Subject: Small six-axis arm for our catalogue

Hello,

We sell automation benches to technical colleges, test labs and small workshops. Many of them still load one small machine or test rig by hand. We want to add a six-axis industrial arm to the catalogue and expect to sell 200 a year.

The arm must handle 3.5 kg, gripper included, with the load's centre up to 50 mm in front of the tool face. It must reach 544 mm from the base axis to the wrist centre. The base joint should cover 300° in all and turn at 250°/s. The arm should return to a taught point within ±0.05 mm.

Our benches have four M10 holes on a 170 mm square, with 240 mm square free for the foot. Connections may stand out behind it. Grippers fit ISO 9409-1-31.5-4-M5. Our 230 V cabinet drives 1,250 W of motors in all. Customers also need 24 V at 1 A, one signal and two 6 bar air lines on the forearm. Two people lift the arm onto the bench, so please stay under 30 kg.

It works indoors inside a guard, in dry workshop dust. Nothing may hang outside the arm where it could snag. The arm must not sag when the power fails. If the control fails, the base, shoulder and elbow must be caught at the ends of their travel without breaking the arm. College technicians must be able to change the wearing parts with hand tools.

We can pay up to €6,500 an arm, without the cabinet. How you make it and who supplies you is up to you.

Regards,
Product manager, bench automation

# The design

**What the load asks of each joint**

The reach is split into 15 mm from the base axis to the shoulder axis, 252 to the elbow and 277 to the wrist centre: 544 mm. The tool face is 91 further on, so the load's centre can lie 670 mm from the shoulder axis.

- Shoulder: the load gives 3.5 × 9.81 × 0.67 = 23 N m. I estimate 12.7 kg of arm beyond this axis, centred at 0.30 m, which adds 37. The joint must hold 60 N m.
- Elbow: the load gives 3.5 × 9.81 × 0.418 = 14 N m. About 7 kg at 0.15 m adds 10, so 25 N m in round terms.
- Forearm roll and wrist bend: 3.5 × 9.81 × 0.141 = 4.8 N m, or 5.5 with the wrist's own weight.
- Flange: a load 100 mm off its axis would need 3.4 N m.

**Gears that do not rattle at 620 mm**

A planetary gear with 3 arcminutes of play would let the tool face move 0.00087 × 620 = 0.54 mm, five times the whole ±0.05 mm band. All six joints therefore get strain-wave reducers with crossed-roller output bearings.

| Axis | Motor, N m × ratio | Motor gives, N m | Reducer rated / peak, N m | Needed at rest, N m |
|---|---|---|---|---|
| 1 base | 1.27 × 120 | 152 | 63 / 137 | none |
| 2 shoulder | 1.27 × 100 | 127 | 67 / 157 | 60 |
| 3 elbow | 0.64 × 80 | 51 | 34 / 74 | 25 |
| 4 forearm | 0.32 × 80 | 26 | 7.8 / 23 | 5.5 |
| 5 wrist | 0.32 × 80 | 26 | 15 / 29 | 5.5 |
| 6 flange | 0.16 × 50 | 8 | 3.7 / 12 | 3.4 |

The motor figures are before losses. The reducers set the limits, so the drives must cap the current. The motors are 400, 400, 200, 100, 100 and 50 W, which uses exactly the cabinet's 1,250 W.

**Forks rather than links side by side**

Links hung beside each other are easier to reach and fold further. But two links 116 mm wide put their middles 116 mm apart, and 16 kg at that offset twists the joint with 18 N m. At the shoulder, elbow and wrist bend I put one link between two cheeks of the other instead. The reducer sits in one cheek. A thin sealed ball bearing on a hollow steel stub sits in the other, with its outer ring free to float lengthways. The price is travel: toward the rear, the fork floors end the shoulder's swing at 87° and the elbow's at 110°.

**Motors beside their joints**

A motor in line with the shoulder reducer would end 58 + 10 + 114 = 182 mm from the middle, against 92 for the shoulder's skin. I lay it across the shoulder below the fork, where its 114 mm fits between side faces 116 apart, and drive the reducer by toothed belt. Axes 3 and 5 follow the same pattern. On axes 1 and 4 the centre must stay open for the leads, so the motor is set off to one side and a belt drives a hollow reducer. Motor 1 hangs in the column and ends 2 mm above the bottom plate. Only axis 6 is driven directly.

Motors 1 to 5 sit on sliding or swinging steel plates. Eccentric cams tension belts 1 to 4, and a screw tensions belt 5. Axes 2 and 3 share one plate and one stub design, which serves the price.

**Leads through the middle of the arm**

At the forks, the belts take the near side and the harness takes the far side. The leads rise through reducer 1 in an acetal tube with a 23 mm bore, cross the shoulder and elbow through 38 mm stubs, and enter the forearm through a 14 mm aluminium tube. The largest loose plug is 7 × 11 mm, 13.0 across its corners, so the plugs pass one at a time. Clips and split rubber bushes divide the harness into spans that each twist with one joint.

Axis 4 is the hard one: 190° over 355 mm is 535° a metre. On a 2 mm strand that shears the skin by 9.3 rad/m × 1 mm = 0.9 %. I use loose, fine-stranded cores without jackets, and the harness needs a life test. The wrist has its own five strands, wound round a reel like a clock spring.

Two 4 mm air hoses and a 24 V lead with one signal run to outlets on the forearm.

**Castings for 200 arms a year**

Milling the shoulder from solid means a 184 × 184 × 268 mm block of 24 kg, nearly the weight of the whole arm. Pressure die casting cannot leave hollows that are wider than their openings. Six dies at an assumed €30,000 each would also add €180 an arm over 1,000 arms. The price decides for sand casting: six A356 castings with cores and draft, machined where reducers, bearings, motors and covers seat. Both bores of a fork are cut in line.

The covers are domed and need screw bosses inside, which thermoforming does not give. They are moulded in ABS V0 with 3 mm walls. The arm and forearm covers each fit both sides, so seven covers need five moulds. Plates are laser cut; stubs, tubes, adapter and tool flange are turned.

**Catching a runaway joint**

At the base joint, a pin in a 16 mm sleeve at 74 mm radius meets an 8 mm finger. They touch when their centres are 12 mm apart, and asin(12/74) = 9.3°, so the stop begins at 170.7° each way, just past its ±170° range. The pin screws out from above for inspection. By estimate, a catch at full speed and load bends it, and it must then be renewed.

The shoulder, elbow and wrist land on polyurethane buffers on thickened fork floors. I estimate up to 56 J at the shoulder and 37 J at the elbow. Axes 4 and 6 turn more than a full turn and have no stop; the controller alone limits them. How to keep a runaway forearm from tearing its leads is still open.

**Building and servicing it**

The arm goes together from the base up. At each fork the link is placed between the cheeks, then the reducer enters from one side. Its output screws are driven through the opposite bore before the stub closes it. The harness, tested on the bench, goes in next, then the connector panel with its board tray, and last the covers.

Belts 2, 3 and 5 lie behind covers with four screws each. Belt 4 is behind the elbow's rear cover. Belt 1 is reached through the bottom plate with the arm laid down. Belts 1 and 4 surround the harness, so its ends must be unplugged first.

On axes 1 to 5, each brake holds its joint through the belt. The gripper must come off before belt 4 or 5 does, since the load makes up 4.8 of the 5.5 N m that could turn the forearm or wrist. With belt 2 or 3 off, the arm could swing down on the technician's hands. So the arm is first driven straight up and switched off, and a 6 mm hardened pin goes through the joint's near cheek into the link between. Its bore lies behind the same cover as the belt. At the shoulder the pin sits 58.5 mm from the axis. Even the full 60 N m would load it with only 60/0.0585 = 1,030 N, which over a lever of about 5 mm bends it to 1,030 × 5/21.2 = 243 MPa. This costs four extra bores in three castings. The two through the cheeks also let dust from the forks in to the belts, so a rubber plug must close each one while no pin is in it. Two pins, 60 mm long, come in the box; the cover can't close over them. If a belt has broken, one person holds the arm upright while another sets the pin.

**Check against the brief**

- 3.5 kg at 50 mm: not shown yet. At rest and full stretch it takes 60 of the rated 67 N m at the shoulder. That margin is thin and rests on the arm's estimated weight, so the links must be weighed and the sum redone. Acceleration with this load and the castings' stiffness are to be tested.
- Reach: met, 544 mm to the nearest millimetre.
- Base travel: met, 340° against 300°.
- 250°/s: to be tested. The gearing is laid out for 287°/s, which needs 5,740 rpm from motor 1, well above its rated speed of about 3,000. Even 250°/s takes 250 × 120/6 = 5,000 rpm, so motor 1 must be ordered for that speed and its torque there worked out.
- ±0.05 mm: to be tested.
- Foot: met, 204 mm square of the 240 free, on the 170 mm holes. The socket's levers stand out behind.
- Tool face: met, with four M5 threads and a 5 mm pin hole on a 31.5 mm circle. Grippers centre in its 20 mm bore or over its 40 mm collar. The flange's rim is 62 mm across and would stop a gripper that reaches over the collar, so it lies 6 mm back. The collar is turned out of the flange's own thickness, which leaves the tool face 91 mm from the wrist centre. The counterbores of the flange's own three screws are open through the collar's side, as they would end only 20 − (31.5 + 8)/2 = 0.25 mm inside it.
- 230 V, 1,250 W and forearm services: met for the motors, and for the 24 V and signal, whose contacts take 2 A at 30 V. The hoses and unions have no pressure rating yet and must be ordered for 6 bar.
- Under 30 kg: met by estimate at 26 kg; the first arm will be weighed.
- Nothing outside the arm: missed. The arm's own leads run inside, but the gripper's hoses and lead still run free from the forearm to the tool. Guides on the wrist's sides, clear of the fork and its buffers, must hold them close. Their shape and fixing have to be worked out: at 120° of bend, whatever sits within 39/sin 60° = 45 mm of the wrist centre goes between the cheeks, where 1.5 mm is free, and from 52 mm on the wall is too thin for threads. The slack the hoses need may limit axes 5 and 6 and has to be tested.
- Dust: to be tested. There is a lip seal at the base, an O-ring at the wrist and foam under the covers. The two locking bores through the cheeks still need their plugs.
- No sag: to be tested. Every motor has a spring-applied brake; motor 2's must hold 60/100 = 0.6 N m.
- End stops: to be tested at full speed and load.
- Hand tools: met for belts 2, 3 and 5, with hexagon keys and a pin spanner. Belts 1 and 4 also need the harness out of their way, and belt 1 is awkward. Changing these two, the buffers, harness, back-up cell, seals, bearings and reducers is to be tested.
- €6,500: not costed. Sand casting, shared plates, stubs and covers serve it. Motors and reducers with shafts made to order work against it. Suppliers' quotes must be added up before release.

Two more weak spots remain. Axis 5's eight M3 output screws, at 2.2 kN each, hold 8 × 2,200 × 0.15 × 0.011 = 29 N m by friction, which only equals the peak, so the dowel there has to help; its share and its pressure on the casting must be calculated. The wrist's wall is only 2.5 mm thick at the nose, and what casting tolerances leave of it has to be worked out.

The model that follows does not yet have the hose guides or the plugs for the locking bores. We will not release the arm for sale until both are in.

design.py (build123d, millimetres) builds the pieces and their assembly, and ends with product, the parts list, where each made piece names the folder of its shop programs. Its other words: bodies: what moves as one, the first standing still; joins: how the copies of a body hold; joints: a tree, each at 0 in the pose drawn; couples: gears, screws, belts and cables; cables: drawn only; order: each copy with the way it comes from, and how far; show: about six seconds of the product at work; stands: false if it is held, hung or bolted down; mounted: what a wall, door or bench holds; yearly: how many are made in a year; spec: the ratings, loads, sizes and flows of such a product; drives: what moves each axis; tools: tool points with their payload. Part 1 of 4:

FILE: design.py
"""Small enclosed six-axis industrial arm: 3.5 kg payload, 544 mm reach to the wrist centre."""

import math
from bisect import bisect
from collections import namedtuple
from functools import cache
from itertools import accumulate

from build123d import *


# ---------------------------------------------------------------- axes and pose
SHOULDER_X, SHOULDER_Z = -15, 375  # axis 2
UPPER = 252  # axis 2 to axis 3
OFFSET, FORE = 19, 276  # axis 4 above axis 3; axis 3 to the wrist centre
TIP = 91  # wrist centre to the flange's face
LEAN, BEND = 21, -92  # axes 2 and 3, from the arm pointing straight up
SEAM = 1  # gap between links that turn end to end

# In each link's frame z runs along the link and y across the forks.
AXIS2 = Pos(SHOULDER_X, 0, SHOULDER_Z)
AXIS3 = Pos(0, 0, UPPER)
AXIS4 = Pos(OFFSET, 0, 0)
ARM = AXIS2 * Rot(0, LEAN, 0)
ELBOW = ARM * AXIS3 * Rot(0, BEND, 0)
WRIST = ELBOW * AXIS4 * Pos(0, 0, FORE)
HERE, FLIP = Location(), Rot(180, 0, 0)
NEAR, FAR = Rot(90, 0, 0), Rot(-90, 0, 0)  # belts lie on the near side, the harness on the far side
REAR, FRONT = Rot(0, 90, 0) * Rot(0, 0, 90), Rot(0, -90, 0)  # they look along +x and -x

# ---------------------------------------------------------------- shop sizes
WALL, THIN_WALL, COVER_WALL = 6, 5, 3
GASKET, GASKET_FREE = 1, 1.5  # closed-cell foam, squeezed by a third
DRAFT, MOULD_DRAFT, STOCK, LEAD = 1.5, 1, 2, 0.5
SLIDE_FIT, PIN_FIT, CAST_FILLET = 0.03, 0.02, 3
EDGE_BREAK = 0.4  # on cut edges that a hand meets
PITCH = {3: 0.5, 4: 0.7, 5: 0.8, 6: 1, 8: 1, 12: 1, 22: 1.5}
TAP_DRILL = {3: 2.5, 4: 3.3, 5: 4.2, 6: 5, 8: 7, 12: 11, 22: 20.5}
FINE = (8, 12, 22)  # the threads of the air unions, the user socket and the stop pin
CLEAR = {3: 3.4, 4: 4.5, 5: 5.5, 6: 6.6, 8: 8.4, 10: 11}
HEAD = {3: 5.5, 4: 7, 5: 8.5, 6: 10}
KEY = {3: 2.5, 4: 3, 5: 4, 6: 5}
BUTTON = {3: (5.7, 2), 4: (7.6, 2.5), 5: (9.5, 3), 6: (10.5, 4)}  # head and key of ISO 7380
WASHER = {3: (7, 0.5), 4: (9, 0.8)}  # captive on the screws that sit in slots

# ---------------------------------------------------------------- bought drives
Motor = namedtuple("Motor", "frame length flange pilot circle screw screws shaft brake cap cap_d")
MOTOR_400 = Motor(60, 114, 7, 50, 70, 5, 4, 14, 30, 26, 40)
MOTOR_200 = MOTOR_400._replace(length=97)
MOTOR_100 = Motor(40, 96, 5, 30, 46, 4, 2, 8, 26, 22, 32)
MOTOR_50 = MOTOR_100._replace(length=80)
WINDOW_PLAY = 1  # round a motor in its milled window
MOTOR_PLUG, MOTOR_PLUG_X, MOTOR_PLUG_SUNK = (7, 11, 10), 4.2, 4  # the sockets of motor 6 lie sunk in its side, facing the stub's bore

# Motors and reducers are ordered with short shafts. A hub sits on a DIN 6885 key, and an end screw draws it against the shaft's step.
ShaftEnd = namedtuple("ShaftEnd", "key key_length sunk seat screw screw_length washer washer_t")
SHAFT_ENDS = {14: ShaftEnd(5, 10, 3, 10.5, 5, 12, 18, 1.5), 8: ShaftEnd(2, 6, 1.2, 7.5, 3, 8, 12, 1)}
STEP = {1: 6.5, 2: 11, 3: 14, 4: 8, 5: 14, 6: 4}  # from each motor's face
END_GAP, FLAT = 0.3, 0.5  # between a shaft's end and its washer; depth of the two flats on a hollow shaft

# Dowels are pressed "sunk" deep into the castings. Pilots alone centre a reducer: one dowel clocks its ring and one its output, each in a radial slot.
Dowel = namedtuple("Dowel", "d length sunk")
DOWEL3, DOWEL4 = Dowel(3, 8, 4), Dowel(4, 10, 5)
SLOT_PLAY, SPIGOT_LEAD = 0.5, 3  # a slot runs on this far each way; an output's spigot enters this far ahead of its dowel

# The reducers are cup units on axes 1 to 4 and flat units on axes 5 and 6. Their flanges and shafts are made to order
# Strain-wave units with an input shaft: the flange is fixed, the output lies "depth" behind it, and the cap stands "cap" before it.
# The flange's screws lie "sink" deep in counterbores, so that a belt that runs against its pulley's flange clears their heads by 3.
Unit = namedtuple("Unit", "flange body depth cap circle screw screws spigot out_circle out_screw shaft pin out_pin pin_circle sink", defaults=[0])
UNIT2 = Unit(107, 86, 36, 10, 96, 4, 12, 22, 36, 6, 14, DOWEL4, Dowel(8, 14, 7), 56, 3)
UNIT3 = Unit(90, 70, 25, 13, 81, 4, 8, 18, 32, 5, 14, DOWEL4, Dowel(5, 10, 5), 46)
UNIT5 = Unit(66, 54, 13, 13.5, 60, 3, 6, 14, 22, 3, 8, DOWEL3, Dowel(4, 8, 4), 32)
UNIT6 = Unit(57, 40, 8, 15, 48, 3, 4, 20, 31.5, 4, 8, None, DOWEL3, 31.5)
UNIT_FLANGE, SPIGOT, OUT_SCREWS = 8, 3, 8
# Hollow strain-wave units: the inner ring is fixed, the outer flange turns.
Hollow = namedtuple("Hollow", "flange ring step height pilot top_pilot circle screw out_circle out_screw out_screws shaft bore stub collar pin")
UNIT1 = Hollow(110, 86, 14, 32, 60, 45, 74, 5, 100, 4, 12, 35, 27, 31, 9.5, Dowel(4, 8, 6))
UNIT4 = Hollow(70, 52, 14, 28, 32, 30, 40, 3, 62, 3, 8, 20, 17, 24, 7, Dowel(3, 6, 4))
RING_SCREWS = 6

# The motors' pulleys are plain and the reducers' have two flanges. Those on hollow shafts have a hub with two set screws.
Pulley = namedtuple("Pulley", "pitch teeth outer width bore rim hub hub_d screw screw_length", defaults=[0] * 5)
PULLEY_20, PULLEY_SMALL = Pulley(5, 20, 30.7, 13, 14), Pulley(3, 30, 27.9, 10, 8)
FLANGED_20, FLANGED_SMALL = PULLEY_20._replace(rim=35), PULLEY_SMALL._replace(rim=31)
PULLEY_30, PULLEY_HOLLOW = Pulley(5, 30, 46.6, 13, 35, 52, 8, 48, 4, 6), Pulley(3, 30, 27.9, 10, 20, 31, 6, 28, 3, 4)
HTD = {5: (1.6, 2.16, 0.48), 3: (0.91, 1.28, 0.26)}  # 5M and 3M: radius and depth of a groove, radius of its tips
BELT_W, PULLEY_FLANGE = {5: 9, 3: 6}, 1
CENTRES = {1: 49.4, 2: 120, 3: 127.5, 4: 39, 5: 84}  # belts of 225, 340, 355, 168 and 258
BELT2_TILT, BELT3_TILT, BELT4_TILT = 16, 4, 10
PLATE, SMALL_PLATE, SLOT_TRAVEL = 5, 4, 3
PLATE_SLOTS = [(-24, 39), (24, 39), (0, -36.5)]  # from the motor's axis, y toward the reducer
PLATE1_SLOTS = [(x, y) for x in (-39, 39) for y in (-14, 14)]
PLATE4_SLOT, PLATE4_PIVOT, PIVOT_HOLE = (-20.5, 26), (20.5, 26), 4.1
PLATE5_SLOTS = [(x, y) for x in (-25.5, 25.5) for y in (-12, 12)]
# Eccentric cams, turned with a pin spanner, push the plates of axes 1 to 4 away from their reducers and then back their screws.
# Plate 1 has a cam on each side of its belt, and plates 2 and 3 one on the belt's line: their motors move 1.5 each way. Plate 4 swings on one screw: 0.7 each way.
CAM_D, CAM_THROW, CAM_PIN, CAM_PIN_X = 16, SLOT_TRAVEL / 2, 3, 6
PLATE_EDGE = {1: 22, 2: 47, 3: 47, 4: 38}
CAM_XS = {1: (40, -40), 2: (0,), 3: (0,), 4: (-22,)}  # where they touch that edge
TAB_Y, TAB_W, TAB_H, TENSION_Z = -30, 14, 19, 12  # the tab of motor plate 5 and its tension bolt
BLOCK_Y, BLOCK_L, BLOCK_W, BLOCK_H, BLOCK_SCREWS, BLOCK_FOOT = -39, 8, 28, 16, 20, 5

# The second bearing of each fork is pressed on a hollow stub, and floats in its seat in the cheek
Stub = namedtuple("Stub", "bearing outer width start pilot bore lip lip_t circle screws")
STUB = Stub(65, 85, 10, 5, 48, 38, 69, 2, 55, 6)  # bearing 6813
WRIST_STUB = Stub(45, 58, 7, 4.5, 30, 25, 48, 4, 37.5, 4)  # bearing 6809
STUB_SCREW, STUB_SINK, DRAW_THREAD, SPOT = 3, (6, 3.3), (4, 7), 1  # the heads lie sunk, clear of the harness; two threads draw the stub out
END_PLAY, FLOAT, SEAT_PLAY = 0.1, 0.3, 0.02  # of the inner ring beside its spacer; of the outer ring along its seat, and across it
SEAT_STEP = 3.5  # the bore behind a bearing is this much under its seat
# A cable tube's flange centres it in the pilot, clear of the turning shaft. Its "mouth" lines the casting's hole beyond, and ends in a round lip
Tube = namedtuple("Tube", "outer bore length flange mouth")
TUBE1, TUBE4, TUBE_FLANGE = Tube(26, 23, 72, 44.9, 9), Tube(16, 14, 58, 29.9, 0), 2
TUBE_WAY, TUBE_LIP = 6, 3  # the casting's hole is this much over the tube; the lip's radius

# Buffers of axes 2, 3 and 5 lie on the forks' floors, which are "land" thick under them. At full speed and load, rotors included, axis 2 brings 44 to 56 J
# and axis 3 28 to 37 J. Their buffers take that within 7 and 6 degrees of the limits, before the links meet; those of axis 5 take 2 J
Buffer = namedtuple("Buffer", "length width height span screw screw_length land xs")
BUFFERS = {2: Buffer(26, 66, 16, 40, 4, 12, 12, (-45, 60)), 3: Buffer(20, 64, 14, 48, 4, 10, 7, (-31.5, 43)), 5: Buffer(12, 36, 6, 28, 3, 6, 5, (-31, 31))}

# With a joint at zero, a reamed hole in each of its links takes one pin of a gauge. The first hole's place along the axis, and the radius at each
ZERO_D, ZERO_DEPTH, GAUGE = 3, 2.5, 36
ZEROS = {1: (150, 92, 91.5), 2: (-54, 67, 64.5), 3: (51, 55.5, 55.5), 4: (70, 40, 40), 5: (37.5, 39.5, 38), 6: (46, 32.8, 31)}
# With the arm straight up, a loose 6 mm pin locks axis 2 or 3 while its belt is off: through the near cheek, outside the reducer's flange, into the link between
LOCK_D, LOCK_DEPTH, LOCK_R = 6.2, 6, {2: 58.5, 3: 48.5}

# ---------------------------------------------------------------- base
FOOT, FOOT_TOP, PAD_D, PAD_H, BOLTS = 204, 14, 33, 3, 170
FOOT_SPOT = 22, 2  # takes an ISO 7089 washer M10
BASE_R, BASE_FOOT_R, BASE_TOP = 92, 95.5, 176
BOX_X, BOX_W, BOX_TOP = 102, 84, 156
DECK_UNDER, DECK_TOP, DECK_SEAT, DECK_R = 148, 157, 158, 67
MOTOR1_Z, PILLAR_D = 121, 12
SEAL_D, SEAL_H = 176, 4
# The shoulder's sleeved pin meets a finger of wear steel at 171 degrees each way. The pin stays straight up to 670 N m, over the drive's peak of 537.
# At full speed and load it bends at 1140 N m and takes 60 J within 3 degrees, while the finger and its screws stay whole. It screws in from above,
# through the ledge under the far cover: there it is drawn out, checked and renewed, and its hole shows the finger
STOP_R, STOP_D, STOP_REACH, STOP_ROOT, STOP_SLEEVE, STOP_PLAY = 74, 12, 17, 2, (16, 14), 0.2
STOP_THREAD, STOP_HEAD, STOP_RELIEF, STOP_KEY = 22, (26, 2.5), (19.7, 3.15), (14, 4, 5)  # the key: circle, size and depth of two holes for a pin spanner
FINGER_T, FINGER_W, FINGER_TIP = 8, 8, 82
FINGER_FOOT, FINGER_SPAN, FINGER_CIRCLE, FINGER_SCREWS = (44, 65), 36, 117, (-28, -14, 14, 28)  # radii; degrees
FLOOR_D, FLOOR_Z, FLOOR_T, FLOOR_CIRCLE = 193, 5, 2, 185  # bottom plate
WINDOW_W, WINDOW_H, WINDOW_R, WINDOW_Z, WINDOW_SEAL = 50, 114, 7, 89, 3.5
PANEL_W, PANEL_H, PANEL_Z, PANEL_T = 74, 132, 86, 4
PANEL_SCREWS = [(x, y) for x in (-31.5, 31.5) for y in (-60, 0, 60)]
SOCKET_Y, SOCKET_CUT, SOCKET_HOLES, SOCKET_FLANGE = -1, (35, 65), (32, 83), 4  # heavy-duty housing, size 10B
PANEL_AIR = [(-13, 52), (13, 52)]
BOARD_X, BOARD_L, BOARD_W, BOARD_T, BOARD_HOLES, STANDOFF = 36, 92, 46, 1.6, (84, 38), 8
SEAL_RECESS = WINDOW_W + 2 * WINDOW_SEAL, WINDOW_H + 2 * WINDOW_SEAL, WINDOW_R + WINDOW_SEAL
TRAY_Z, TRAY_L, TRAY_T, TRAY_TAB = 35, 114, 2, 17  # board and cell draw out with the panel
BASE_CLIP = (5, 44, 104)  # ends the loop in which the harness follows axis 1
BRACKET_X, BRACKET_W, BRACKET_ARM, BRACKET_TAB = 18, 22, 14, 24  # holds that clip
BASE_PLUG_X, BASE_EARTHS = 56, ((22, -70, 180), (54, -56, 90))  # under the deck; each lug's place, and the way that it points
CLIP_D, ARM_CLIP_D, SMALL_CLIP_D, CLIP_TAB = 15, 14, 6, 7  # each grips its bundle
BUSH_T, BUSH_GRIP, BUSH_SLIT = 8, 0.4, 0.6  # split rubber bushes hold the leads in the stubs of axes 3 and 5
ELBOW_BUSH_HOLES, ROOT_BUSH_HOLE = [(0, 0, 11.6)], 10.2
WRIST_BUSH_HOLES = [(MOTOR_PLUG_X, 0, 4.3), (-MOTOR_PLUG_X, 0, 4.3), (-2, 8, 2.2)]
LINER_T, LINER_LIP = 2, 3  # edge strips line the windows that the harness passes
# In-line connectors: the half with the ear stays, and the other comes away with the harness
Plug = namedtuple("Plug", "width length height ear screw")
BASE_PLUG, WRIST_PLUG, PLUG_EAR_T = Plug(22, 36, 20, 16, 4), Plug(7, 22, 11, 8, 3), 2

# ---------------------------------------------------------------- shoulder
SIDE = 58  # the covers of shoulder and upper arm seat this far from the middle
SIDE_WALL = 8
LEDGE, SHOULDER_GAP = 193, 38
# Sections: front x, z, rear x, z, half width, fullness.
SHOULDER_ROWS = [(-92, 173, 92, 173, 92, 2), (-89, 202, 91, 206, 91, 2.05), (-79, 229, 89, 241, 91, 2.25), (-70, 256, 85, 276, 90, 2.6),
                 (-66, 281, 77, 310, 89, 3), (-66, 305, 66, 343, 89, 3.6), (-72, 326, 56, 376, 89, 4.1)]
HEAD_R, HEAD_TILT, HEAD_W, HEAD_N = 70, 25, 89, 4.5
SHOULDER_FORK = [(-100, 243.5), (5, 304), (30, 304), (42, 303), (110, 309.5), (110, 465), (-100, 465)]
HAT_D, HAT_TOP, SHOULDER_FLOOR = 113, 202, 185
SHOULDER_SCREWS = [(-60, 205), (63, 205), (-73, 357), (44.5, 382)]
SHOULDER_WINDOW = (8, 246, 76, 84, 12)  # centre, size and corner radius
SHOULDER_EARTH = (-36, 0, 305)

# ---------------------------------------------------------------- upper arm
NECK_HALF, NECK_BLEND, ARM_GAP = 36, 4, 44
NECK_EASE = 6  # inside, where the harness leaves the neck
NECK_ENDS, NECK_FLANKS = ((0, 0, 64), (9, 138, 41)), (900, 400)
ARM_LOW_R, ARM_HIGH_R, ARM_FLANK = 45, 55, 800
ARM_CROWN, ARM_DOME = 2.5, (32, 33)  # the cover's depth, and the width of its round
ARM_FORK = [(-75, 120.5), (-21, 151.5), (-13, 163), (28, 163), (80, 140), (80, 330), (-75, 330)]
ARM_SCREWS = [(-39.5, -119), (39.5, -119), (-48, 13), (48, 13)]  # from axis 3, along the cover
ARM_WINDOW, ARM_EARTH = (0, -134, 56, 60, 22), (-27, 0, 150)
ARM_WEB, RECESS_PLAY = 9, 3

# ---------------------------------------------------------------- elbow
ELBOW_HALF, ELBOW_REAR, NOSE, NOSE_R = 42, -42, 100, 40
ELBOW_ROWS = [(-32, -66, 6, -66, 22, 3), (-46, -58, 27, -58, 35, 3.4), (-53, -42, 45, -42, 46, 4), (-55, -20, 56, -20, 49, 4), (-56, 5, 59, 5, 50, 4),
              (-55, 30, 59, 30, 49, 3.6), (-50, 54, 59, 54, 47, 3), (-38, 78, 59, 78, 43, 2.3), (-21, NOSE, 59, NOSE, NOSE_R, 2)]
NOSE_ROW = (-29, 90, 59, 90, 41.5, 2.1)  # keeps the casting's wall full round reducer 4
ELBOW_ROOM = (-29.5, 33)  # between the side walls
ELBOW_WEB, ELBOW_SINK, BULKHEAD, BULKHEAD_T, MOTOR4_Z = 8, (9, 4), 73, 7, 42
ELBOW_EARTH = (33, -19)
ELBOW_SCREWS = [(x, y) for x in (-29, 21) for y in (-37, 37)]

# ---------------------------------------------------------------- forearm and wrist
FORE_SIDE, FORE_GAP, FORE_R, FORE_END, FORE_CORNER = 42, 33, 39, -155, 29
FORE_CROWN, FORE_DOME = 1.8, (28, 25)
FORE_RAKE = 45  # the covers' root ends slope, so that the forearm clears the upper arm at any roll until the buffer of axis 3 is spent
ROOT, ROOT_T = NOSE + SEAM - FORE, 12
FORE_FORK = [(-60, -79), (0, -46), (60, -79), (60, 60), (-60, 60)]
FORE_SCREWS = [(x, z) for x in (-34.5, 34.5) for z in (-15, -119)]
FORE_WINDOW, FORE_CLIP_X, FORE_CLIP_Z = (0, -105, 50, 86, 14), -26, -48
PLUG_X, PLUG_Z = 23, -83  # motor 6's power and its encoder have a plug each, one on each side of that window
FORE_EARTHS = (29.5, -127, 180), (-30.5, -109, -90)
# The wrist's harness winds round a reel on the stub, like a clock spring
REEL_DRUM, REEL_H, REEL_WALL, REEL_FLOOR, REEL_PILOT, REEL_GRIP = 36, 14, 2, (48, 1.5), (22, 4), 0.08  # the pilot's bore and length
REEL_SLOT, REEL_SLOT_AT = 16, 35  # the leads' way through the drum: width; degrees
WRIST_EARTH, EARTH_BOSS = (-15.5, -15.5, -20), 9
USER_Z, AIR_Z, AIR_Y, PORT_FACE = -116, -126, 17, 38.8
PORT_WALL, PORT_DEPTH = 8, 11
WRIST_HALF, WRIST_R, WRIST_WEB, WRIST_NOSE, CONE = 31.5, 37, 5, 72, (36, 31)
TUNNEL, TUNNEL_R, TUNNEL_END, WRIST_ROOM = 42, 6.5, 22, (33, 22)
ADAPTER_Z, ADAPTER_T, O_RING = 52, 7, (54, 2, 2.65)  # bore, cord, groove width
FLANGE_D, FLANGE_L, FLANGE_T, SKIRT_D = 62, 18, 9, 56
COLLAR_D, COLLAR_H, RIM_T = 40, 6, 5  # grippers may reach over the collar; the rim behind it only carries the skirt
TOOL_CIRCLE, TOOL_BORE, TOOL_PIN = 31.5, 20, 5  # ISO 9409-1-31.5-4-M5


# ================================================================ places
def polar(r, angle):
    return r * math.cos(math.radians(angle)), r * math.sin(math.radians(angle))


def up(place, z):
    """A place, or each of a list of places, moved along its own z."""
    return [p * Pos(0, 0, z) for p in place] if isinstance(place, list) else place * Pos(0, 0, z)


def within(frame, places):
    return [frame * p for p in places]


def spots(place, points):
    return [place * Pos(x, y, 0) for x, y in points]


def ring(place, circle, count, start=None):
    start = 180 / count if start is None else start
    return spots(place, [polar(circle / 2, start + 360 * k / count) for k in range(count)])


def grid(place, across, along):
    return spots(place, [(x * across / 2, y * along / 2) for x in (-1, 1) for y in (-1, 1)])


def on_side(frame, side, points, level):
    """Places on a side face, from points given as x and z."""
    return [frame * Pos(x, 0, z) * side * Pos(0, 0, level) for x, z in points]


def motor_holes(place, motor):
    return ring(place, motor.circle, motor.screws, 45)


def ring_pin(seat, unit):
    return ring(seat, unit.circle, 1, 0)


def output_pin(out, unit):
    return ring(out, unit.out_circle if isinstance(unit, Hollow) else unit.pin_circle, 1, 0)


def cam_holes(n):
    """The screws of a plate's tension cams, from the motor's axis."""
    return [(x - CAM_THROW, PLATE_EDGE[n] + CAM_D / 2) for x in CAM_XS[n]]


# Each belt's line: z runs out of the side face, y from the motor toward the reducer.
BELT2, BELT3 = AXIS2 * Rot(0, -BELT2_TILT, 0), AXIS3 * Rot(0, -BELT3_TILT, 0)
SEAT1, SEAT4 = Pos(0, 0, DECK_SEAT), AXIS4 * Pos(0, 0, BULKHEAD)
SEAT2, SEAT3, SEAT5 = up(BELT2 * NEAR, SIDE), up(BELT3 * NEAR, SIDE), up(NEAR, FORE_SIDE)
MOTOR1 = Pos(-CENTRES[1], 0, MOTOR1_Z) * Rot(0, 0, -90)
MOTOR2, MOTOR3, MOTOR5 = (seat * Pos(0, -CENTRES[n], 0) for n, seat in ((2, SEAT2), (3, SEAT3), (5, SEAT5)))
MOTOR4 = AXIS4 * Rot(0, 0, -BELT4_TILT) * Pos(-CENTRES[4], 0, MOTOR4_Z) * Rot(0, 0, -90)
MOTOR6 = Pos(0, 0, ADAPTER_Z)
SEAT6 = Pos(0, 0, TIP - FLANGE_T - UNIT6.depth) * FLIP
OUT1, OUT4 = up(SEAT1, UNIT1.height) * FLIP, Pos(0, 0, ROOT) * FLIP
OUT2, OUT3, OUT5 = up(NEAR, SIDE - UNIT2.depth), up(NEAR, SIDE - UNIT3.depth), up(NEAR, FORE_SIDE - UNIT5.depth)
STUB2, STUB3, STUB5 = up(FAR, NECK_HALF - SPOT), up(FAR, ELBOW_HALF - SPOT), up(FAR, WRIST_HALF - SPOT)

FOOT_HOLES = grid(Pos(0, 0, FOOT_TOP), BOLTS, BOLTS)
FOOT_SEATS, FOOT_SOLES = up(FOOT_HOLES, -FOOT_SPOT[1]), grid(FLIP, BOLTS, BOLTS)  # the two mouths of each bolt's hole
FOOT_PINS = spots(FLIP, [(-BOLTS / 2, -BOLTS / 2 + 11), (BOLTS / 2, BOLTS / 2 - 11)])
FLOOR_HOLES = ring(Pos(0, 0, FLOOR_Z) * FLIP, FLOOR_CIRCLE, 6)
DECK_HOLES = ring(Pos(0, 0, DECK_UNDER + SPOT) * FLIP, UNIT1.circle, RING_SCREWS)
PILLARS = [p * FLIP for p in spots(up(MOTOR1, PLATE), [*PLATE1_SLOTS, *cam_holes(1)])]
STOP, STOP_GRIP = Pos(0, STOP_R, LEDGE), LEDGE - BASE_TOP - SEAM
FINGER = SEAT1 * Rot(0, 0, -90)
FINGER_HOLES = spots(HERE, [polar(FINGER_CIRCLE / 2, angle) for angle in FINGER_SCREWS])
BASE_PLUG_AT = Pos(BASE_PLUG_X, 0, DECK_UNDER) * Rot(0, 180, 0)
PANEL = Pos(BOX_X, 0, PANEL_Z) * REAR
SOCKET = up(PANEL, PANEL_T) * Pos(0, SOCKET_Y, 0)
UPPER_SOCKET_HOLES, LOWER_SOCKET_HOLES = (grid(SOCKET, *SOCKET_HOLES)[k::2] for k in (1, 0))
WINDOW = Pos(BOX_X, 0, WINDOW_Z) * REAR
TRAY = Pos(BOX_X, 0, TRAY_Z) * Rot(0, 0, 90)
BOARD = Pos(BOARD_X, 0, TRAY_Z + STANDOFF)
BULKHEAD_HOLES = ring(up(SEAT4, -BULKHEAD_T) * FLIP, UNIT4.circle, RING_SCREWS)
ELBOW_PADS = [p * FLIP for p in spots(up(MOTOR4, SMALL_PLATE), [PLATE4_SLOT, PLATE4_PIVOT, *cam_holes(4)])] + [Pos(*ELBOW_EARTH, MOTOR4_Z + SMALL_PLATE) * FLIP]
ELBOW_COVER_HOLES = spots(Pos(0, 0, ELBOW_REAR) * FLIP, ELBOW_SCREWS)
BLOCK = MOTOR5 * Pos(0, BLOCK_Y, 0)
BLOCK_HOLES = [(-BLOCK_SCREWS / 2, 0), (BLOCK_SCREWS / 2, 0)]
USER_PORT = Pos(PORT_FACE, 0, USER_Z) * REAR
AIR_PORTS = [Pos(PORT_FACE, y, AIR_Z) * REAR for y in (-AIR_Y, AIR_Y)]
BRACKET = Pos(BASE_CLIP) * Rot(0, 0, 90) * Pos(0, CLIP_D / 2 + 1 + SMALL_PLATE, 0) * NEAR
BRACKET_RISE = DECK_UNDER + SPOT - BASE_CLIP[2]
BRACKET_FOOT = Pos(BRACKET_X, BRACKET_RISE, BRACKET_TAB - 8) * NEAR  # on the face that lies against the deck
BRACKET_HOLES = spots(BRACKET_FOOT, [(-5.5, 0), (5.5, 0)])
BRACKET_SEAT = BRACKET * BRACKET_FOOT * Pos(0, -2.5, 0)
CLIPS = [up(Pos(-8, 0, 310) * FAR, SIDE), up(Pos(-6, 0, 158) * FAR, SIDE), up(BRACKET, SMALL_PLATE)]  # on the shoulder, on the upper arm, in the base
CLIP_HOLES = [clip * Pos(d / 2 + CLIP_TAB, 0, 0) for clip, d in zip(CLIPS, (CLIP_D, ARM_CLIP_D, CLIP_D))]
FORE_CLIP = up(Pos(FORE_CLIP_X, 0, FORE_CLIP_Z) * FAR, FORE_SIDE)
FORE_CLIP_HOLE = FORE_CLIP * Pos(SMALL_CLIP_D / 2 + CLIP_TAB, 0, 0)
PLUGS = [up(Pos(x, 0, PLUG_Z) * FAR, FORE_SIDE) * Rot(0, 0, turn) for x, turn in ((-PLUG_X, 0), (PLUG_X, 180))]  # power, encoder
PLUG_HOLES, BASE_PLUG_HOLE = [plug * Pos(-WRIST_PLUG.ear, 0, 0) for plug in PLUGS], BASE_PLUG_AT * Pos(-BASE_PLUG.ear, 0, 0)
# The earth screws of each link, on bare machined faces; x runs along the lug.
EARTHS = {"base": [Pos(x, y, DECK_UNDER + SPOT) * Rot(0, 0, turn) * FLIP for x, y, turn in BASE_EARTHS],
          "shoulder": [up(Pos(*SHOULDER_EARTH) * FAR, SIDE) * Rot(0, 0, -90)],
          "upper arm": [up(Pos(*ARM_EARTH) * FAR, SIDE) * Rot(0, 0, -90)],
          "elbow": [ELBOW_PADS[-1] * Rot(0, 0, -45)],
          "forearm": [up(Pos(x, 0, z) * FAR, FORE_SIDE) * Rot(0, 0, turn) for x, z, turn in FORE_EARTHS],
          "wrist": [Pos(WRIST_EARTH) * Rot(0, 0, 115)]}


def on_floor(outline, x):
    """A place on a fork's floor, where the link lands just past its limit."""
    (x0, z0), (x1, z1) = next(pair for pair in zip(outline, outline[1:]) if pair[0][0] <= x < pair[1][0])
    slope = (z1 - z0) / (x1 - x0)
    return Pos(x, 0, z0 + slope * (x - x0)) * Rot(0, -math.degrees(math.atan(slope)), 0)


BUFFER_SEATS = {n: [up(on_floor(outline, x), BUFFERS[n].span / 2 * math.tan(math.radians(DRAFT))) for x in BUFFERS[n].xs]
                for n, outline in ((2, SHOULDER_FORK), (3, ARM_FORK), (5, FORE_FORK))}


def buffer_holes(n, seats=None):
    return [seat * Pos(0, side * BUFFERS[n].span / 2, 0) for seat in seats or BUFFER_SEATS[n] for side in (-1, 1)]


def zero_pair(n, facing, along, first=HERE, second=HERE):
    """A joint's two zero holes, each from its own link's frame; their mouths lie 1 mm off the skin."""
    start, *radii = ZEROS[n]
    return [frame * Pos(Vector(along) * (start + shift)) * up(facing, r + 1)
            for frame, shift, r in zip((first, second), (0, -GAUGE if n in (3, 5) else GAUGE), radii)]


ZERO_PAIRS = [zero_pair(1, FAR, (0, 0, 1)), zero_pair(2, FRONT, (0, 1, 0), AXIS2), zero_pair(3, FRONT, (0, 1, 0), AXIS3),
              zero_pair(4, REAR, (0, 0, 1), AXIS4, Pos(0, 0, -FORE)), zero_pair(5, REAR, (0, 1, 0)), zero_pair(6, REAR, (0, 0, 1), HERE, Pos(0, 0, -TIP))]
LINKS = ["base", "shoulder", "upper arm", "elbow", "forearm", "wrist", "flange"]
ZERO_HOLES = {link: [pair[1] for pair in ZERO_PAIRS[:k][-1:]] + [pair[0] for pair in ZERO_PAIRS[k:k + 1]] for k, link in enumerate(LINKS)}


def shoulder_cover_holes(side):
    return on_side(HERE, side, SHOULDER_SCREWS, SIDE)


def arm_cover_holes(side):
    return on_side(BELT3, side, ARM_SCREWS, SIDE)


def fore_cover_holes(side):
    return on_side(HERE, side, FORE_SCREWS, FORE_SIDE)


def window_at(frame, side, window, level):
    """Place, width, height and corner radius of an opening in a side face."""
    return on_side(frame, side, [window[:2]], level)[0], *window[2:]


# ================================================================ features
def turned(profile):
    """The solid that a list of (radius, z) sweeps about z. A third number rounds that corner."""
    face = Face(Wire.make_polygon([(r, 0, z) for r, z, *_ in profile]))
    for r, z, radius in (corner for corner in profile if len(corner) > 2):
        face = face.fillet_2d(radius, face.vertices().sort_by_distance((r, 0, z))[:1])
    return Solid.revolve(face, 360, Axis.Z)


def rod(d, z0, z1):
    return Solid.make_cylinder(d / 2, z1 - z0, Plane((0, 0, z0)))


def block(x=(-500, 500), y=(-500, 500), z=(-500, 900)):
    return Solid.make_box(x[1] - x[0], y[1] - y[0], z[1] - z[0], Plane((x[0], y[0], z[0])))


def tablet(w, h, r, z0, z1, draft=0.0):
    """A block with round corners, w by h at z1."""
    with BuildPart() as part:
        with BuildSketch(Plane.XY.offset(z1)):
            RectangleRounded(w, h, r)
        extrude(amount=z0 - z1, taper=-draft)
    return part.part.solid()


def cut(places, tool):
    add([tool.moved(p) for p in (places if isinstance(places, list) else [places])], mode=Mode.SUBTRACT)


def bore(places, d, depth, lead=LEAD, above=0.0):
    """A flat-bottomed bore with a lead-in; each place is a mouth, with z pointing out."""
    mouth = [(d / 2, -lead), (d / 2 + lead, 0), (0, 0)] if lead else [(d / 2, above), (0, above)]
    cut(places, turned([(0, -depth), (d / 2, -depth), *mouth]))


def drill_depth(size, depth):
    return depth + 3 * PITCH[size]


def tap(places, size, depth):
    r, deep = TAP_DRILL[size] / 2, drill_depth(size, depth)
    cut(places, turned([(0, -deep - 0.36 * r), (r, -deep), (r, -depth), (size / 2, -depth), (size / 2, 0), (0, 0)]))


def drill(places, d, depth):
    cut(places, turned([(0, -depth - 0.18 * d), (d / 2, -depth), (d / 2, 0), (0, 0)]))


def pin_holes(places, pin):
    """Reamed to hold a dowel."""
    drill(places, pin.d - PIN_FIT, pin.sunk + 0.5)


def pin_slot(places, pin):
    """It fits a dowel across its width only; x runs along the radius."""
    cut(places, tablet(pin.d + 2 * SLOT_PLAY, pin.d + PIN_FIT / 2, pin.d / 2, pin.sunk - pin.length - 0.5, 0))


def rims(body, *levels):
    """The outlines of the level faces at these heights."""
    return [e for f in body.faces().filter_by(Plane.XY) if any(abs(f.center().Z - z) < 0.01 for z in levels) for e in f.outer_wire().edges()]


def zero_holes(link):
    drill(ZERO_HOLES[link], ZERO_D, ZERO_DEPTH + 1)


def buffer_taps(n):
    """Mouths, size and depth of the threads for a fork's buffers."""
    return up(buffer_holes(n), 0.5), BUFFERS[n].screw, BUFFERS[n].land + 2.5


# ================================================================ sculpted bodies
def section(x0, z0, x1, z1, w, n):
    """A rounded outline on a chord, w to each side. n: 2 an ellipse, 4 full. Both halves lean in by the draft."""
    a, b = Vector(x0, 0, z0), Vector(x1, 0, z1)
    mid, half, along = (a + b) / 2, (b - a).length / 2, (b - a).normalized()
    lean = w * math.tan(math.radians(DRAFT)) * min(2 * (n - 2), 1)
    turns = [k * math.pi / 400 for k in range(401)]
    rise = [math.sin(t) ** (2 / n) if 0 < k < 400 else 0 for k, t in enumerate(turns)]
    fine = [mid + along * (half - lean * r) * math.copysign(abs(math.cos(t)) ** (2 / n), math.cos(t)) + Vector(0, w * r, 0) for t, r in zip(turns, rise)]
    run = [0, *accumulate((q - p).length for p, q in zip(fine, fine[1:]))]
    marks = [(bisect(run, s := run[-1] * k / 12) - 1, s) for k in range(1, 12)]
    points = [fine[0], *(fine[i] + (fine[i + 1] - fine[i]) * ((s - run[i]) / (run[i + 1] - run[i])) for i, s in marks), fine[-1]]
    ways = [(Vector(0, way * w, 0) - along * lean).normalized() * (run[-1] / 12) for way in (1, -1)]
    far = Edge.make_spline(points, ways, parameters=list(range(13)), scale=False)
    return Wire([far, far.mirror(Plane.XZ)])


def inside(row, wall):
    x0, z0, x1, z1, w, n = row
    t = wall / math.hypot(x1 - x0, z1 - z0)
    return x0 + (x1 - x0) * t, z0 + (z1 - z0) * t, x1 - (x1 - x0) * t, z1 - (z1 - z0) * t, w - wall, n


def flow(rows):
    return Solid.make_loft([section(*row) for row in rows])


def waisted(low, high, rear, front):
    """The side outline round two circles (x, z, r) with hollow flanks, as a function of inset and y."""
    def outline(inset, y):
        (c0, r0), (c1, r1) = [(Vector(x, y, z), r) for x, z, r in (low, high)]
        span, along = (c1 - c0).length, (c1 - c0).normalized()
        flanks = []
        for flank, way in ((rear, 1), (front, -1)):
            rise = ((r0 + flank) ** 2 - (r1 + flank) ** 2 + span ** 2) / (2 * span)
            centre = c0 + along * rise + Vector(along.Z, 0, -along.X) * way * math.sqrt((r0 + flank) ** 2 - rise ** 2)
            u0, u1 = (c0 - centre).normalized(), (c1 - centre).normalized()
            flanks.append([centre + u * (flank + inset) for u in (u0, (u0 + u1).normalized(), u1)])
        (p, m, q), (s, n, t), arc = *flanks, Edge.make_three_point_arc
        return Wire([arc(p, m, q), arc(q, c1 + along * (r1 - inset), t), arc(t, n, s), arc(s, c0 - along * (r0 - inset), p)])
    return outline


def fore_outline(inset, y, end=FORE_END):
    """The forearm from the side: round at the wrist, with two round corners at the root."""
    half, z, r, k = FORE_R - inset, end + FORE_CORNER, FORE_CORNER - inset, math.sqrt(0.5)
    a, b = ([(s * half, y, 0), (s * half, y, z), (s * (half - r + r * k), y, z - r * k), (s * (half - r), y, z - r)] for s in (1, -1))
    arc, line = Edge.make_three_point_arc, Edge.make_line
    return Wire([arc(a[0], (0, y, half), b[0]), line(b[0], b[1]), arc(*b[1:]), line(b[3], a[3]), arc(*a[:0:-1]), line(a[1], a[0])])


def raked(wall):
    """The outline of a forearm cover, whose root end draws back as it rises. The inside draws back further, which keeps the wall even."""
    def outline(inset, y):
        return fore_outline(inset, y, FORE_END + (y - FORE_SIDE - GASKET + wall / 2) * math.tan(math.radians(FORE_RAKE)))
    return outline


neck_outline = waisted(*NECK_ENDS, *NECK_FLANKS)
arm_outline = waisted((0, -CENTRES[3], ARM_LOW_R), (0, 0, ARM_HIGH_R), ARM_FLANK, ARM_FLANK)


def eased(body, half, r=CAST_FILLET):
    """A body with the edges of its two side faces, at y = +-half, rounded."""
    return body.fillet(r, [e for e in body.edges() if min(abs(e.position_at(t).Y) for t in (0, 0.5, 1)) > half - 0.01])


def crowned(outline, half, crown, wall=0.0, reach=None):
    """A body that has the outline at y = +-half and swells by crown toward the middle, where the mould parts."""
    lean, end = half * math.tan(math.radians(DRAFT - 0.3)), (reach or half) / half
    far = Solid.make_loft([outline(wall - crown + lean * t + (crown - lean) * t * t, half * t) for t in (0, end / 2, end)])
    return far.fuse(far.mirror(Plane.XZ))


def dome(outline, seat, depth, width, wall=0.0):
    """A cover's body: it rises from the outline at y = seat and rounds over to a flat crown."""
    (c0, s0), *_ = turns = [polar(1, angle) for angle in (2 * MOULD_DRAFT, 14, 26, 38, 51, 64, 77, 88)]
    return Solid.make_loft([outline(wall + (width - wall) * (c0 - c), seat + (depth - wall) * (s - s0) / (1 - s0)) for c, s in turns])


def fork(points, half, r=CAST_FILLET, corner=12):
    """The gap between two cheeks, from its side outline, with draft and round corners."""
    with BuildPart() as gap:
        with BuildSketch(Plane.XZ) as side:
            Polygon(*points, align=None)
            fillet(side.vertices(), corner)
        extrude(amount=half, both=True, taper=DRAFT)
    return eased(gap.part.solid(), half, r)


def over_fork(points, half, wall):
    """The fork's gap grown by a wall."""
    with BuildPart() as grown:
        with BuildSketch(Plane.XZ):
            Polygon(*points, align=None)
            offset(amount=wall)
        extrude(amount=half, both=True)
    return grown.part.solid()


def window(place, w, h, r, inward, outward=20):
    """A cored opening with its print."""
    grow = 2 * outward * math.tan(math.radians(DRAFT))
    return tablet(w - grow, h - grow, r - grow / 2, -inward, outward, DRAFT).moved(place)


def lands(n):
    """The ribs under a fork's buffers, from cheek to cheek."""
    b = BUFFERS[n]
    return [tablet(b.length + 16, 2 * SIDE + 10, 2, -b.land, -1, -30).moved(seat * Pos(outward, 0, 0)) for seat, outward in zip(BUFFER_SEATS[n], (-5, 5))]


def motor_way(motor):
    """Width, height, corner radius and depth of the milled window in which a motor slides."""
    w = motor.frame + 2 * WINDOW_PLAY
    return w, w + SLOT_TRAVEL, motor.frame / 10 + 2.5, motor.flange + 8


def motor_core(place, motor):
    w, h, r, depth = motor_way(motor)
    return window(place, w - 2 * STOCK, h - 2 * STOCK, r, depth - 1)


def motor_window(place, motor):
    *outline, depth = motor_way(motor)
    cut(place, tablet(*outline, -depth, 0))


# ================================================================ castings
def base_body(stock=0.0):
    with BuildPart() as body:
        with BuildSketch(Plane.XY.offset(PAD_H)):
            RectangleRounded(FOOT, FOOT, (FOOT - BOLTS) / 2)
        extrude(amount=FOOT_TOP - PAD_H, taper=DRAFT)
        fillet(body.edges().group_by(Axis.Z)[-1], 2)
        with BuildSketch(Plane.XY.offset(PAD_H)):
            with GridLocations(BOLTS, BOLTS, 2, 2):
                Circle(PAD_D / 2)
        extrude(amount=-PAD_H - stock, taper=DRAFT)
        add(turned([(0, FOOT_TOP - 1), (BASE_FOOT_R + 2, FOOT_TOP - 1), (BASE_FOOT_R + 2, FOOT_TOP), (BASE_FOOT_R + 0.6, FOOT_TOP + 0.6), (BASE_FOOT_R, FOOT_TOP + 2),
                    (BASE_R, BASE_TOP), *([(BASE_R - 0.05, BASE_TOP + stock)] if stock else []), (0, BASE_TOP + stock)]))
        add(base_box(stock))
        fillet([e for e in body.edges() if FOOT_TOP + 5 < e.center().Z < BOX_TOP + 1 and math.hypot(e.center().X, e.center().Y) < BASE_FOOT_R], CAST_FILLET)
        cup = BASE_R - WALL
        add(turned([(0, DECK_SEAT + stock), (DECK_R - stock, DECK_SEAT + stock), (DECK_R + 1, DECK_TOP), (cup - 3.5, DECK_TOP), (cup - 0.6, DECK_TOP + 3),
                    (cup + 0.1, BASE_TOP + 5), (0, BASE_TOP + 5)]), mode=Mode.SUBTRACT)
    return body.part.solid()


def base_box(stock):
    """The raised box behind the base. Its rear face is cast with draft and milled upright, with its edge broken."""
    with BuildPart() as box:
        with BuildSketch(Plane.XY.offset(PAD_H - LEAD)):
            with Locations((BOX_X - 20, 0)):
                Rectangle(50, BOX_W + 5)
        extrude(amount=BOX_TOP - PAD_H + LEAD, taper=DRAFT - 0.4)
        fillet(box.edges().filter_by(lambda e: e.center().X > BOX_X - 30 and e.center().Z > FOOT_TOP), 6)
        if not stock:
            split(bisect_by=Plane.YZ.offset(BOX_X - EDGE_BREAK), keep=Keep.BOTTOM)
            extrude(box.faces().sort_by(Axis.X)[-1], EDGE_BREAK, taper=45)
        split(bisect_by=Plane.XY.offset(PAD_H))
    return box.part.solid()


def base_room():
    low, high = BASE_FOOT_R - WALL - 1, BASE_R - WALL
    with BuildPart() as room:
        add(turned([(0, -20), (low - 0.6, -20), (low, PAD_H), (high, DECK_UNDER - 4), (high - 4, DECK_UNDER), (0, DECK_UNDER)]))
        add(tablet(WINDOW_W + 4, WINDOW_H + 2, 6, -30, -7).moved(WINDOW))  # it leaves the panel's screws blind
        cut(PILLARS, turned([(0, STOCK), (PILLAR_D / 2, STOCK), (PILLAR_D / 2 + 1, -20), (PILLAR_D / 2 + 3, -23), (0, -23)]))
        cut(PILLARS[len(PLATE1_SLOTS):], tablet(6, 16, 1, -23, -3).moved(Pos(0, 8, 0)))  # a web from each cam's pillar to its neighbour
    return room.part.solid()


def make_base():
    with BuildPart() as base:
        add(base_body())
        chamfer(rims(base, 0, BASE_TOP), EDGE_BREAK)
        add(base_room(), mode=Mode.SUBTRACT)
        # from below: the bottom plate's recess, the seats of motor 1 and of the reducer's screws
        bore(Pos(0, 0, PAD_H) * FLIP, FLOOR_D + 1, FLOOR_Z - PAD_H, 0)
        tap(FLOOR_HOLES, 3, 7)
        drill(FOOT_PINS, 6, 8)
        bore(PILLARS, PILLAR_D + 4, 0, 0, STOCK + 1)
        tap(PILLARS, 4, 10)
        bore([*DECK_HOLES, *EARTHS["base"]], 11, 0, 0, STOCK)
        bore(BRACKET_SEAT, 32, 0, 0, STOCK)
        tap([*EARTHS["base"], BASE_PLUG_HOLE, *within(BRACKET, BRACKET_HOLES)], 4, 11)
        # from above: reducer 1, the stop finger, the seal and the floor bolts
        bore(SEAT1, UNIT1.pilot, 12)
        drill(ring(SEAT1, UNIT1.circle, RING_SCREWS), CLEAR[UNIT1.screw], 11)
        pin_holes(ring_pin(SEAT1, UNIT1), UNIT1.pin)
        tap(within(FINGER, FINGER_HOLES), 6, 12)
        bore(Pos(0, 0, BASE_TOP), SEAL_D, SEAL_H)
        bore(FOOT_HOLES, *FOOT_SPOT, EDGE_BREAK)  # their mouths are broken by hand: no chamfer mill reaches them beside the column
        drill(FOOT_HOLES, CLEAR[10], FOOT_TOP + 1)
        bore(FOOT_SEATS + FOOT_SOLES, CLEAR[10], 2 * EDGE_BREAK, EDGE_BREAK)
        # from behind: the connector panel
        cut(WINDOW, tablet(WINDOW_W, WINDOW_H, WINDOW_R, -18, 1))
        cut(WINDOW, tablet(*SEAL_RECESS, -GASKET, 1))
        tap(spots(PANEL, PANEL_SCREWS), 4, 9)
        zero_holes("base")
    return base.part


@cache
def shoulder_skin(wall=0.0):
    dx, dz = polar(HEAD_R, HEAD_TILT)
    rows = [inside(row, wall) for row in (*SHOULDER_ROWS, (SHOULDER_X - dx, SHOULDER_Z - dz, SHOULDER_X + dx, SHOULDER_Z + dz, HEAD_W, HEAD_N))]
    front = Face(section(*rows[-1])).split(Plane(AXIS2.position, z_dir=(-dx, 0, -dz)), Keep.TOP)
    return flow(rows).fuse(Solid.revolve(front, 180, Axis(AXIS2.position, (0, 1, 0))))


def shoulder_cores():
    inner = SIDE - SIDE_WALL
    with BuildPart() as room:
        add(shoulder_skin(WALL + 0.5) & block(y=(-inner, inner), z=(SHOULDER_FLOOR, 330)))
        fillet([e for e in room.edges() if abs(e.center().Y) > 1 and e.center().Z < 329], CAST_FILLET)
        add([over_fork(SHOULDER_FORK, SIDE, WALL), *lands(2)], mode=Mode.SUBTRACT)
        add(turned([(0, BASE_TOP), (HAT_D / 2 + 8, BASE_TOP), (HAT_D / 2 + 6, HAT_TOP - 4), (HAT_D / 2 + 2, HAT_TOP), (0, HAT_TOP)]), mode=Mode.SUBTRACT)
        add(motor_core(MOTOR2, MOTOR_400))
        add(window(*window_at(HERE, FAR, SHOULDER_WINDOW, SIDE), SIDE_WALL + 4))
    return [room.part.solid(), fork(SHOULDER_FORK, SHOULDER_GAP)]


def reducer_seat(seat, unit, through, depth):
    bore(seat, unit.body, through)
    tap(ring(seat, unit.circle, unit.screws), unit.screw, depth)
    pin_holes(ring_pin(seat, unit), unit.pin)


def bearing_depth(stub, stub_seat, side):
    return side - stub_seat - stub.start + FLOAT


def bearing_seat(face, stub, depth, through):
    bore(face, stub.outer + SEAT_PLAY, depth)
    bore(face, stub.outer - SEAT_STEP, through, 0)


def output_seat(out, unit, half, web, stub_seat, stub, sink=None):
    """Where a link lies between two cheeks: the reducer's output on one side, the hollow stub on the other."""
    inner = up(out, -web) * FLIP
    bore(out, unit.body + RECESS_PLAY, 0, 0, half)
    bore(out, unit.spigot, web + 3)
    drill(ring(out, unit.out_circle, OUT_SCREWS), CLEAR[unit.out_screw], web + 2)
    pin_holes(output_pin(out, unit), unit.out_pin)
    if sink:
        bore(ring(inner, unit.out_circle, OUT_SCREWS), *sink, 0)
    else:
        bore(inner, stub.pilot - 1, 0, 0, 4)
    bore(stub_seat, stub.lip + 1, 0, 0, SPOT + 1)
    bore(stub_seat, stub.pilot, 10)
    tap(ring(stub_seat, stub.circle, stub.screws), STUB_SCREW, 10)


def tube_seat(out, unit, tube, through):
    """The pilot of a hollow reducer's output; the cable tube's flange is shut in behind it."""
    bore(out, unit.top_pilot, SPIGOT + TUBE_FLANGE + SLIDE_FIT)
    bore(out, tube.outer + TUBE_WAY, through, 0)
    tap(ring(out, unit.out_circle, unit.out_screws), unit.out_screw, 8)
    pin_holes(output_pin(out, unit), unit.pin)

def make_shoulder():
    with BuildPart() as shoulder:
        add(shoulder_skin())
        add([block(z=(0, BASE_TOP + SEAM)), *(block(y=y, z=(LEDGE, 500)) for y in ((-200, -SIDE), (SIDE, 200)))], mode=Mode.SUBTRACT)
        level = [e for e in rims(shoulder, BASE_TOP + SEAM, LEDGE) if abs(e.center().Y) > SIDE + 1]
        seats = [e for f in shoulder.faces().filter_by(Plane.XZ) for e in f.edges() if e.center().Z > LEDGE + 1]
        chamfer(level + seats, EDGE_BREAK)
        add(shoulder_cores(), mode=Mode.SUBTRACT)
        bore(OUT1, HAT_D, 0, 0, 20)
        tube_seat(OUT1, UNIT1, TUBE1, 13)
        tap(up(STOP, -STOP_GRIP) * FLIP, STOP_THREAD, STOP_GRIP)
        bore(STOP, STOP_HEAD[0] + STOP_PLAY, STOP_HEAD[1], 0)
        reducer_seat(SEAT2, UNIT2, SIDE - SHOULDER_GAP + 1, 10)
        motor_window(MOTOR2, MOTOR_400)
        tap(spots(MOTOR2, [*PLATE_SLOTS, *cam_holes(2)]), 4, 10)
        bore(up(AXIS2 * FAR, SIDE), STUB.outer + SEAT_PLAY, SIDE - SHOULDER_GAP + 1)  # bored through in line with the reducer's seat
        tap([CLIP_HOLES[0], *EARTHS["shoulder"]], 4, 9)
        tap(shoulder_cover_holes(NEAR) + shoulder_cover_holes(FAR), 3, 7)
        tap(*buffer_taps(2))
        drill(on_side(AXIS2, NEAR, [(0, LOCK_R[2])], SIDE), LOCK_D, SIDE - SHOULDER_GAP + 1)
        zero_holes("shoulder")
    return shoulder.part


def round_neck(edge):
    """Whether an edge lies where the neck enters the lower round of the arm's wide part."""
    c, low = edge.center(), up(BELT3, -CENTRES[3]).position
    return 1 < abs(c.Y) < NECK_HALF + 1 and c.Z < low.Z - 10 and math.hypot(c.X - low.X, c.Z - low.Z) < ARM_LOW_R + ARM_CROWN + 0.5


def arm_body(reach=SIDE):
    with BuildPart() as body:
        add(eased(crowned(neck_outline, NECK_HALF, 1.5), NECK_HALF, 4))
        add(crowned(arm_outline, SIDE, ARM_CROWN, reach=reach).moved(BELT3))
        fillet(body.edges().filter_by(round_neck), NECK_BLEND)
    return body.part.solid()


def arm_cores():
    inner = SIDE - SIDE_WALL
    with BuildPart() as room:
        add(eased(crowned(arm_outline, SIDE, ARM_CROWN, WALL - 0.5, inner), inner).moved(BELT3))
        add(eased(crowned(neck_outline, NECK_HALF, 1.5, WALL, NECK_HALF - SIDE_WALL), NECK_HALF - SIDE_WALL))
        fillet([e for e in room.edges().filter_by(round_neck) if abs(abs(e.center().Y) - NECK_HALF + SIDE_WALL) < 0.01], NECK_EASE)
        add([over_fork(ARM_FORK, SIDE, THIN_WALL - 0.5), *lands(3)], mode=Mode.SUBTRACT)
        cut(OUT2, turned([(0, -ARM_WEB - SPOT), (UNIT2.body / 2 + 4, -ARM_WEB - SPOT), (UNIT2.body / 2 + 8, -ARM_WEB + 3), (UNIT2.body / 2 + 9, 12), (0, 12)]))
        cut(arm_cover_holes(NEAR)[:2] + arm_cover_holes(FAR)[:2], turned([(0, -16), (3, -16), (5, -13), (5, 0), (0, 0)]))
        add(motor_core(MOTOR3, MOTOR_200))
        add(window(*window_at(BELT3, FAR, ARM_WINDOW, SIDE), SIDE_WALL + 4))
    return [room.part.solid(), fork(ARM_FORK, ARM_GAP, corner=5)]


def make_upper_arm():
    with BuildPart() as arm:
        add(arm_body())
        add(arm_cores(), mode=Mode.SUBTRACT)
        output_seat(OUT2, UNIT2, 16, ARM_WEB, STUB2, STUB)
        reducer_seat(SEAT3, UNIT3, SIDE - ARM_GAP + 1, 9)
        motor_window(MOTOR3, MOTOR_200)
        tap(spots(MOTOR3, [*PLATE_SLOTS, *cam_holes(3)]), 4, 10)
        bearing_seat(up(AXIS3 * FAR, SIDE), STUB, bearing_depth(STUB, ELBOW_HALF - SPOT, SIDE), SIDE - ARM_GAP + 1)
        tap([CLIP_HOLES[1], *EARTHS["upper arm"]], 4, 10)
        tap(arm_cover_holes(NEAR) + arm_cover_holes(FAR), 3, 7)
        tap(*buffer_taps(3))
        bore(on_side(HERE, NEAR, [(0, LOCK_R[2])], NECK_HALF), LOCK_D, LOCK_DEPTH)
        drill(on_side(AXIS3, NEAR, [(0, LOCK_R[3])], SIDE), LOCK_D, SIDE - ARM_GAP + 1)
        zero_holes("upper arm")
    return arm.part


@cache
def elbow_skin():
    return flow([*ELBOW_ROWS[:-1], NOSE_ROW, ELBOW_ROWS[-1]]) & block(y=(-ELBOW_HALF, ELBOW_HALF))


def elbow_room():
    """Open at the rear, where it runs on as a core print."""
    rows = [inside(row, THIN_WALL) for row in ELBOW_ROWS[2:]]
    x0, z0, x1, z1, w, n = rows[0]
    with BuildPart() as room:
        add(flow([(x0 + 2, z0 - 24, x1 - 2, z1 - 24, w, n), *rows]) & block(y=ELBOW_ROOM, z=(-100, BULKHEAD - BULKHEAD_T - SPOT)))
        fillet([e for e in room.edges() if abs(e.center().Y) > 1 and e.center().Z > ELBOW_REAR], CAST_FILLET)
        cut(OUT3, turned([(0, -ELBOW_WEB), (UNIT3.body / 2 + 2, -ELBOW_WEB), (UNIT3.body / 2 + 6, -3), (0, -3)]))
        for pad in ELBOW_PADS:
            y = pad.position.Y
            add(block((pad.position.X - 5, pad.position.X + 5), sorted((y, 2 * y)), (pad.position.Z + STOCK, BULKHEAD)), mode=Mode.SUBTRACT)
        cut(ELBOW_PADS, turned([(0, STOCK), (4, STOCK), (4.3, -BULKHEAD), (0, -BULKHEAD)]))
    return room.part.solid()


def make_elbow():
    with BuildPart() as elbow:
        add(elbow_skin() & block(z=(ELBOW_REAR, NOSE + 1)))
        add(elbow_room(), mode=Mode.SUBTRACT)
        output_seat(OUT3, UNIT3, 11, ELBOW_WEB, STUB3, STUB, ELBOW_SINK)
        bore(AXIS4 * Pos(0, 0, NOSE), UNIT4.flange + 2, NOSE - BULKHEAD)
        bore(SEAT4, UNIT4.pilot, BULKHEAD_T + 2)
        drill(ring(SEAT4, UNIT4.circle, RING_SCREWS), CLEAR[UNIT4.screw], BULKHEAD_T + 1)
        pin_holes(ring_pin(SEAT4, UNIT4), UNIT4.pin)
        bore(up(SEAT4, -BULKHEAD_T) * FLIP, UNIT4.circle + 7, 0, 0, 3)
        bore(ELBOW_PADS, 10, 0, 0, STOCK + 1)
        tap(ELBOW_PADS, 4, 9)
        tap(ELBOW_COVER_HOLES, 3, 7)
        bore(on_side(HERE, NEAR, [(0, LOCK_R[3])], ELBOW_HALF), LOCK_D, LOCK_DEPTH)
        zero_holes("elbow")
    return elbow.part


def fore_body(reach=FORE_SIDE, root=ROOT):
    return crowned(fore_outline, FORE_SIDE, FORE_CROWN, reach=reach).fuse(rod(2 * NOSE_R, root, FORE_END + 24))


def fore_cores():
    inner = FORE_SIDE - SIDE_WALL + 1
    with BuildPart() as room:
        add(eased(crowned(fore_outline, FORE_SIDE, FORE_CROWN, THIN_WALL + 0.5, inner), inner))
        add(turned([(0, ROOT + ROOT_T), (NOSE_R - 12, ROOT + ROOT_T), (NOSE_R - 8, ROOT + ROOT_T + 4), (NOSE_R - 8, FORE_END + 24), (0, FORE_END + 24)]))
        add(over_fork(FORE_FORK, FORE_SIDE, THIN_WALL), mode=Mode.SUBTRACT)
        cut(fore_cover_holes(NEAR)[1::2] + fore_cover_holes(FAR)[1::2], turned([(0, -15), (2.5, -15), (4.5, -12), (4.5, 0), (0, 0)]))
        cut([USER_PORT, *AIR_PORTS], turned([(0, -PORT_WALL), (8.5, -PORT_WALL), (10.5, -3), (10.5, -1), (0, -1)]))
        add(motor_core(MOTOR5, MOTOR_100))
        add(window(*window_at(HERE, FAR, FORE_WINDOW, FORE_SIDE), SIDE_WALL + 4))
    return [room.part.solid(), fork(FORE_FORK, FORE_GAP, 2)]


def make_forearm():
    with BuildPart() as forearm:
        add(fore_body())
        chamfer(rims(forearm, ROOT), EDGE_BREAK)
        add(fore_cores(), mode=Mode.SUBTRACT)
        tube_seat(OUT4, UNIT4, TUBE4, ROOT_T + 1)
        reducer_seat(SEAT5, UNIT5, FORE_SIDE - FORE_GAP + 1, 10)
        motor_window(MOTOR5, MOTOR_100)
        tap(spots(MOTOR5, PLATE5_SLOTS) + spots(BLOCK, BLOCK_HOLES), 3, 8)
        bearing_seat(up(FAR, FORE_SIDE), WRIST_STUB, bearing_depth(WRIST_STUB, WRIST_HALF - SPOT, FORE_SIDE), FORE_SIDE - FORE_GAP + 1)
        tap(fore_cover_holes(NEAR) + fore_cover_holes(FAR), 3, 6.3)
        tap(FORE_CLIP_HOLE, 4, 7.5)
        tap(EARTHS["forearm"], 4, 11)
        tap(PLUG_HOLES, WRIST_PLUG.screw, 8)
        bore(USER_PORT, 18, 0, 0, 3)
        tap(USER_PORT, 12, PORT_DEPTH)
        bore(AIR_PORTS, 13, 0, 0, 3)
        tap(AIR_PORTS, 8, PORT_DEPTH)
        tap(*buffer_taps(5))
        zero_holes("forearm")
    return forearm.part


def wrist_body(nose=WRIST_NOSE):
    with BuildPart() as body:
        with BuildSketch(Plane.XZ):
            Circle(WRIST_R + 1)
        extrude(amount=WRIST_HALF, both=True, taper=DRAFT)
        fillet([e for e in body.edges() if abs(e.center().Y) > WRIST_HALF - 0.01], 3)
        slope = (CONE[0] - CONE[1]) / WRIST_NOSE
        add(turned([(0, 0), (CONE[0], 0), (CONE[0] - slope * nose, nose), (0, nose)]) & block(y=(-WRIST_HALF, WRIST_HALF)))
    return body.part.solid()


def wrist_room():
    r, half = WRIST_ROOM
    with BuildPart() as room:
        with BuildSketch(Plane.XZ):
            Circle(r)
        extrude(amount=half, both=True)
        fillet(room.edges().filter_by(GeomType.CIRCLE), 3)
        add(tablet(TUNNEL - 2 * STOCK, TUNNEL - 2 * STOCK, TUNNEL_R, 0, ADAPTER_Z + 4))
        cut(Pos(WRIST_EARTH), tablet(EARTH_BOSS, 2 * EARTH_BOSS, EARTH_BOSS / 2 - 0.5, -r, 1).moved(Pos(0, -EARTH_BOSS / 2, 0)))
    return room.part.solid()
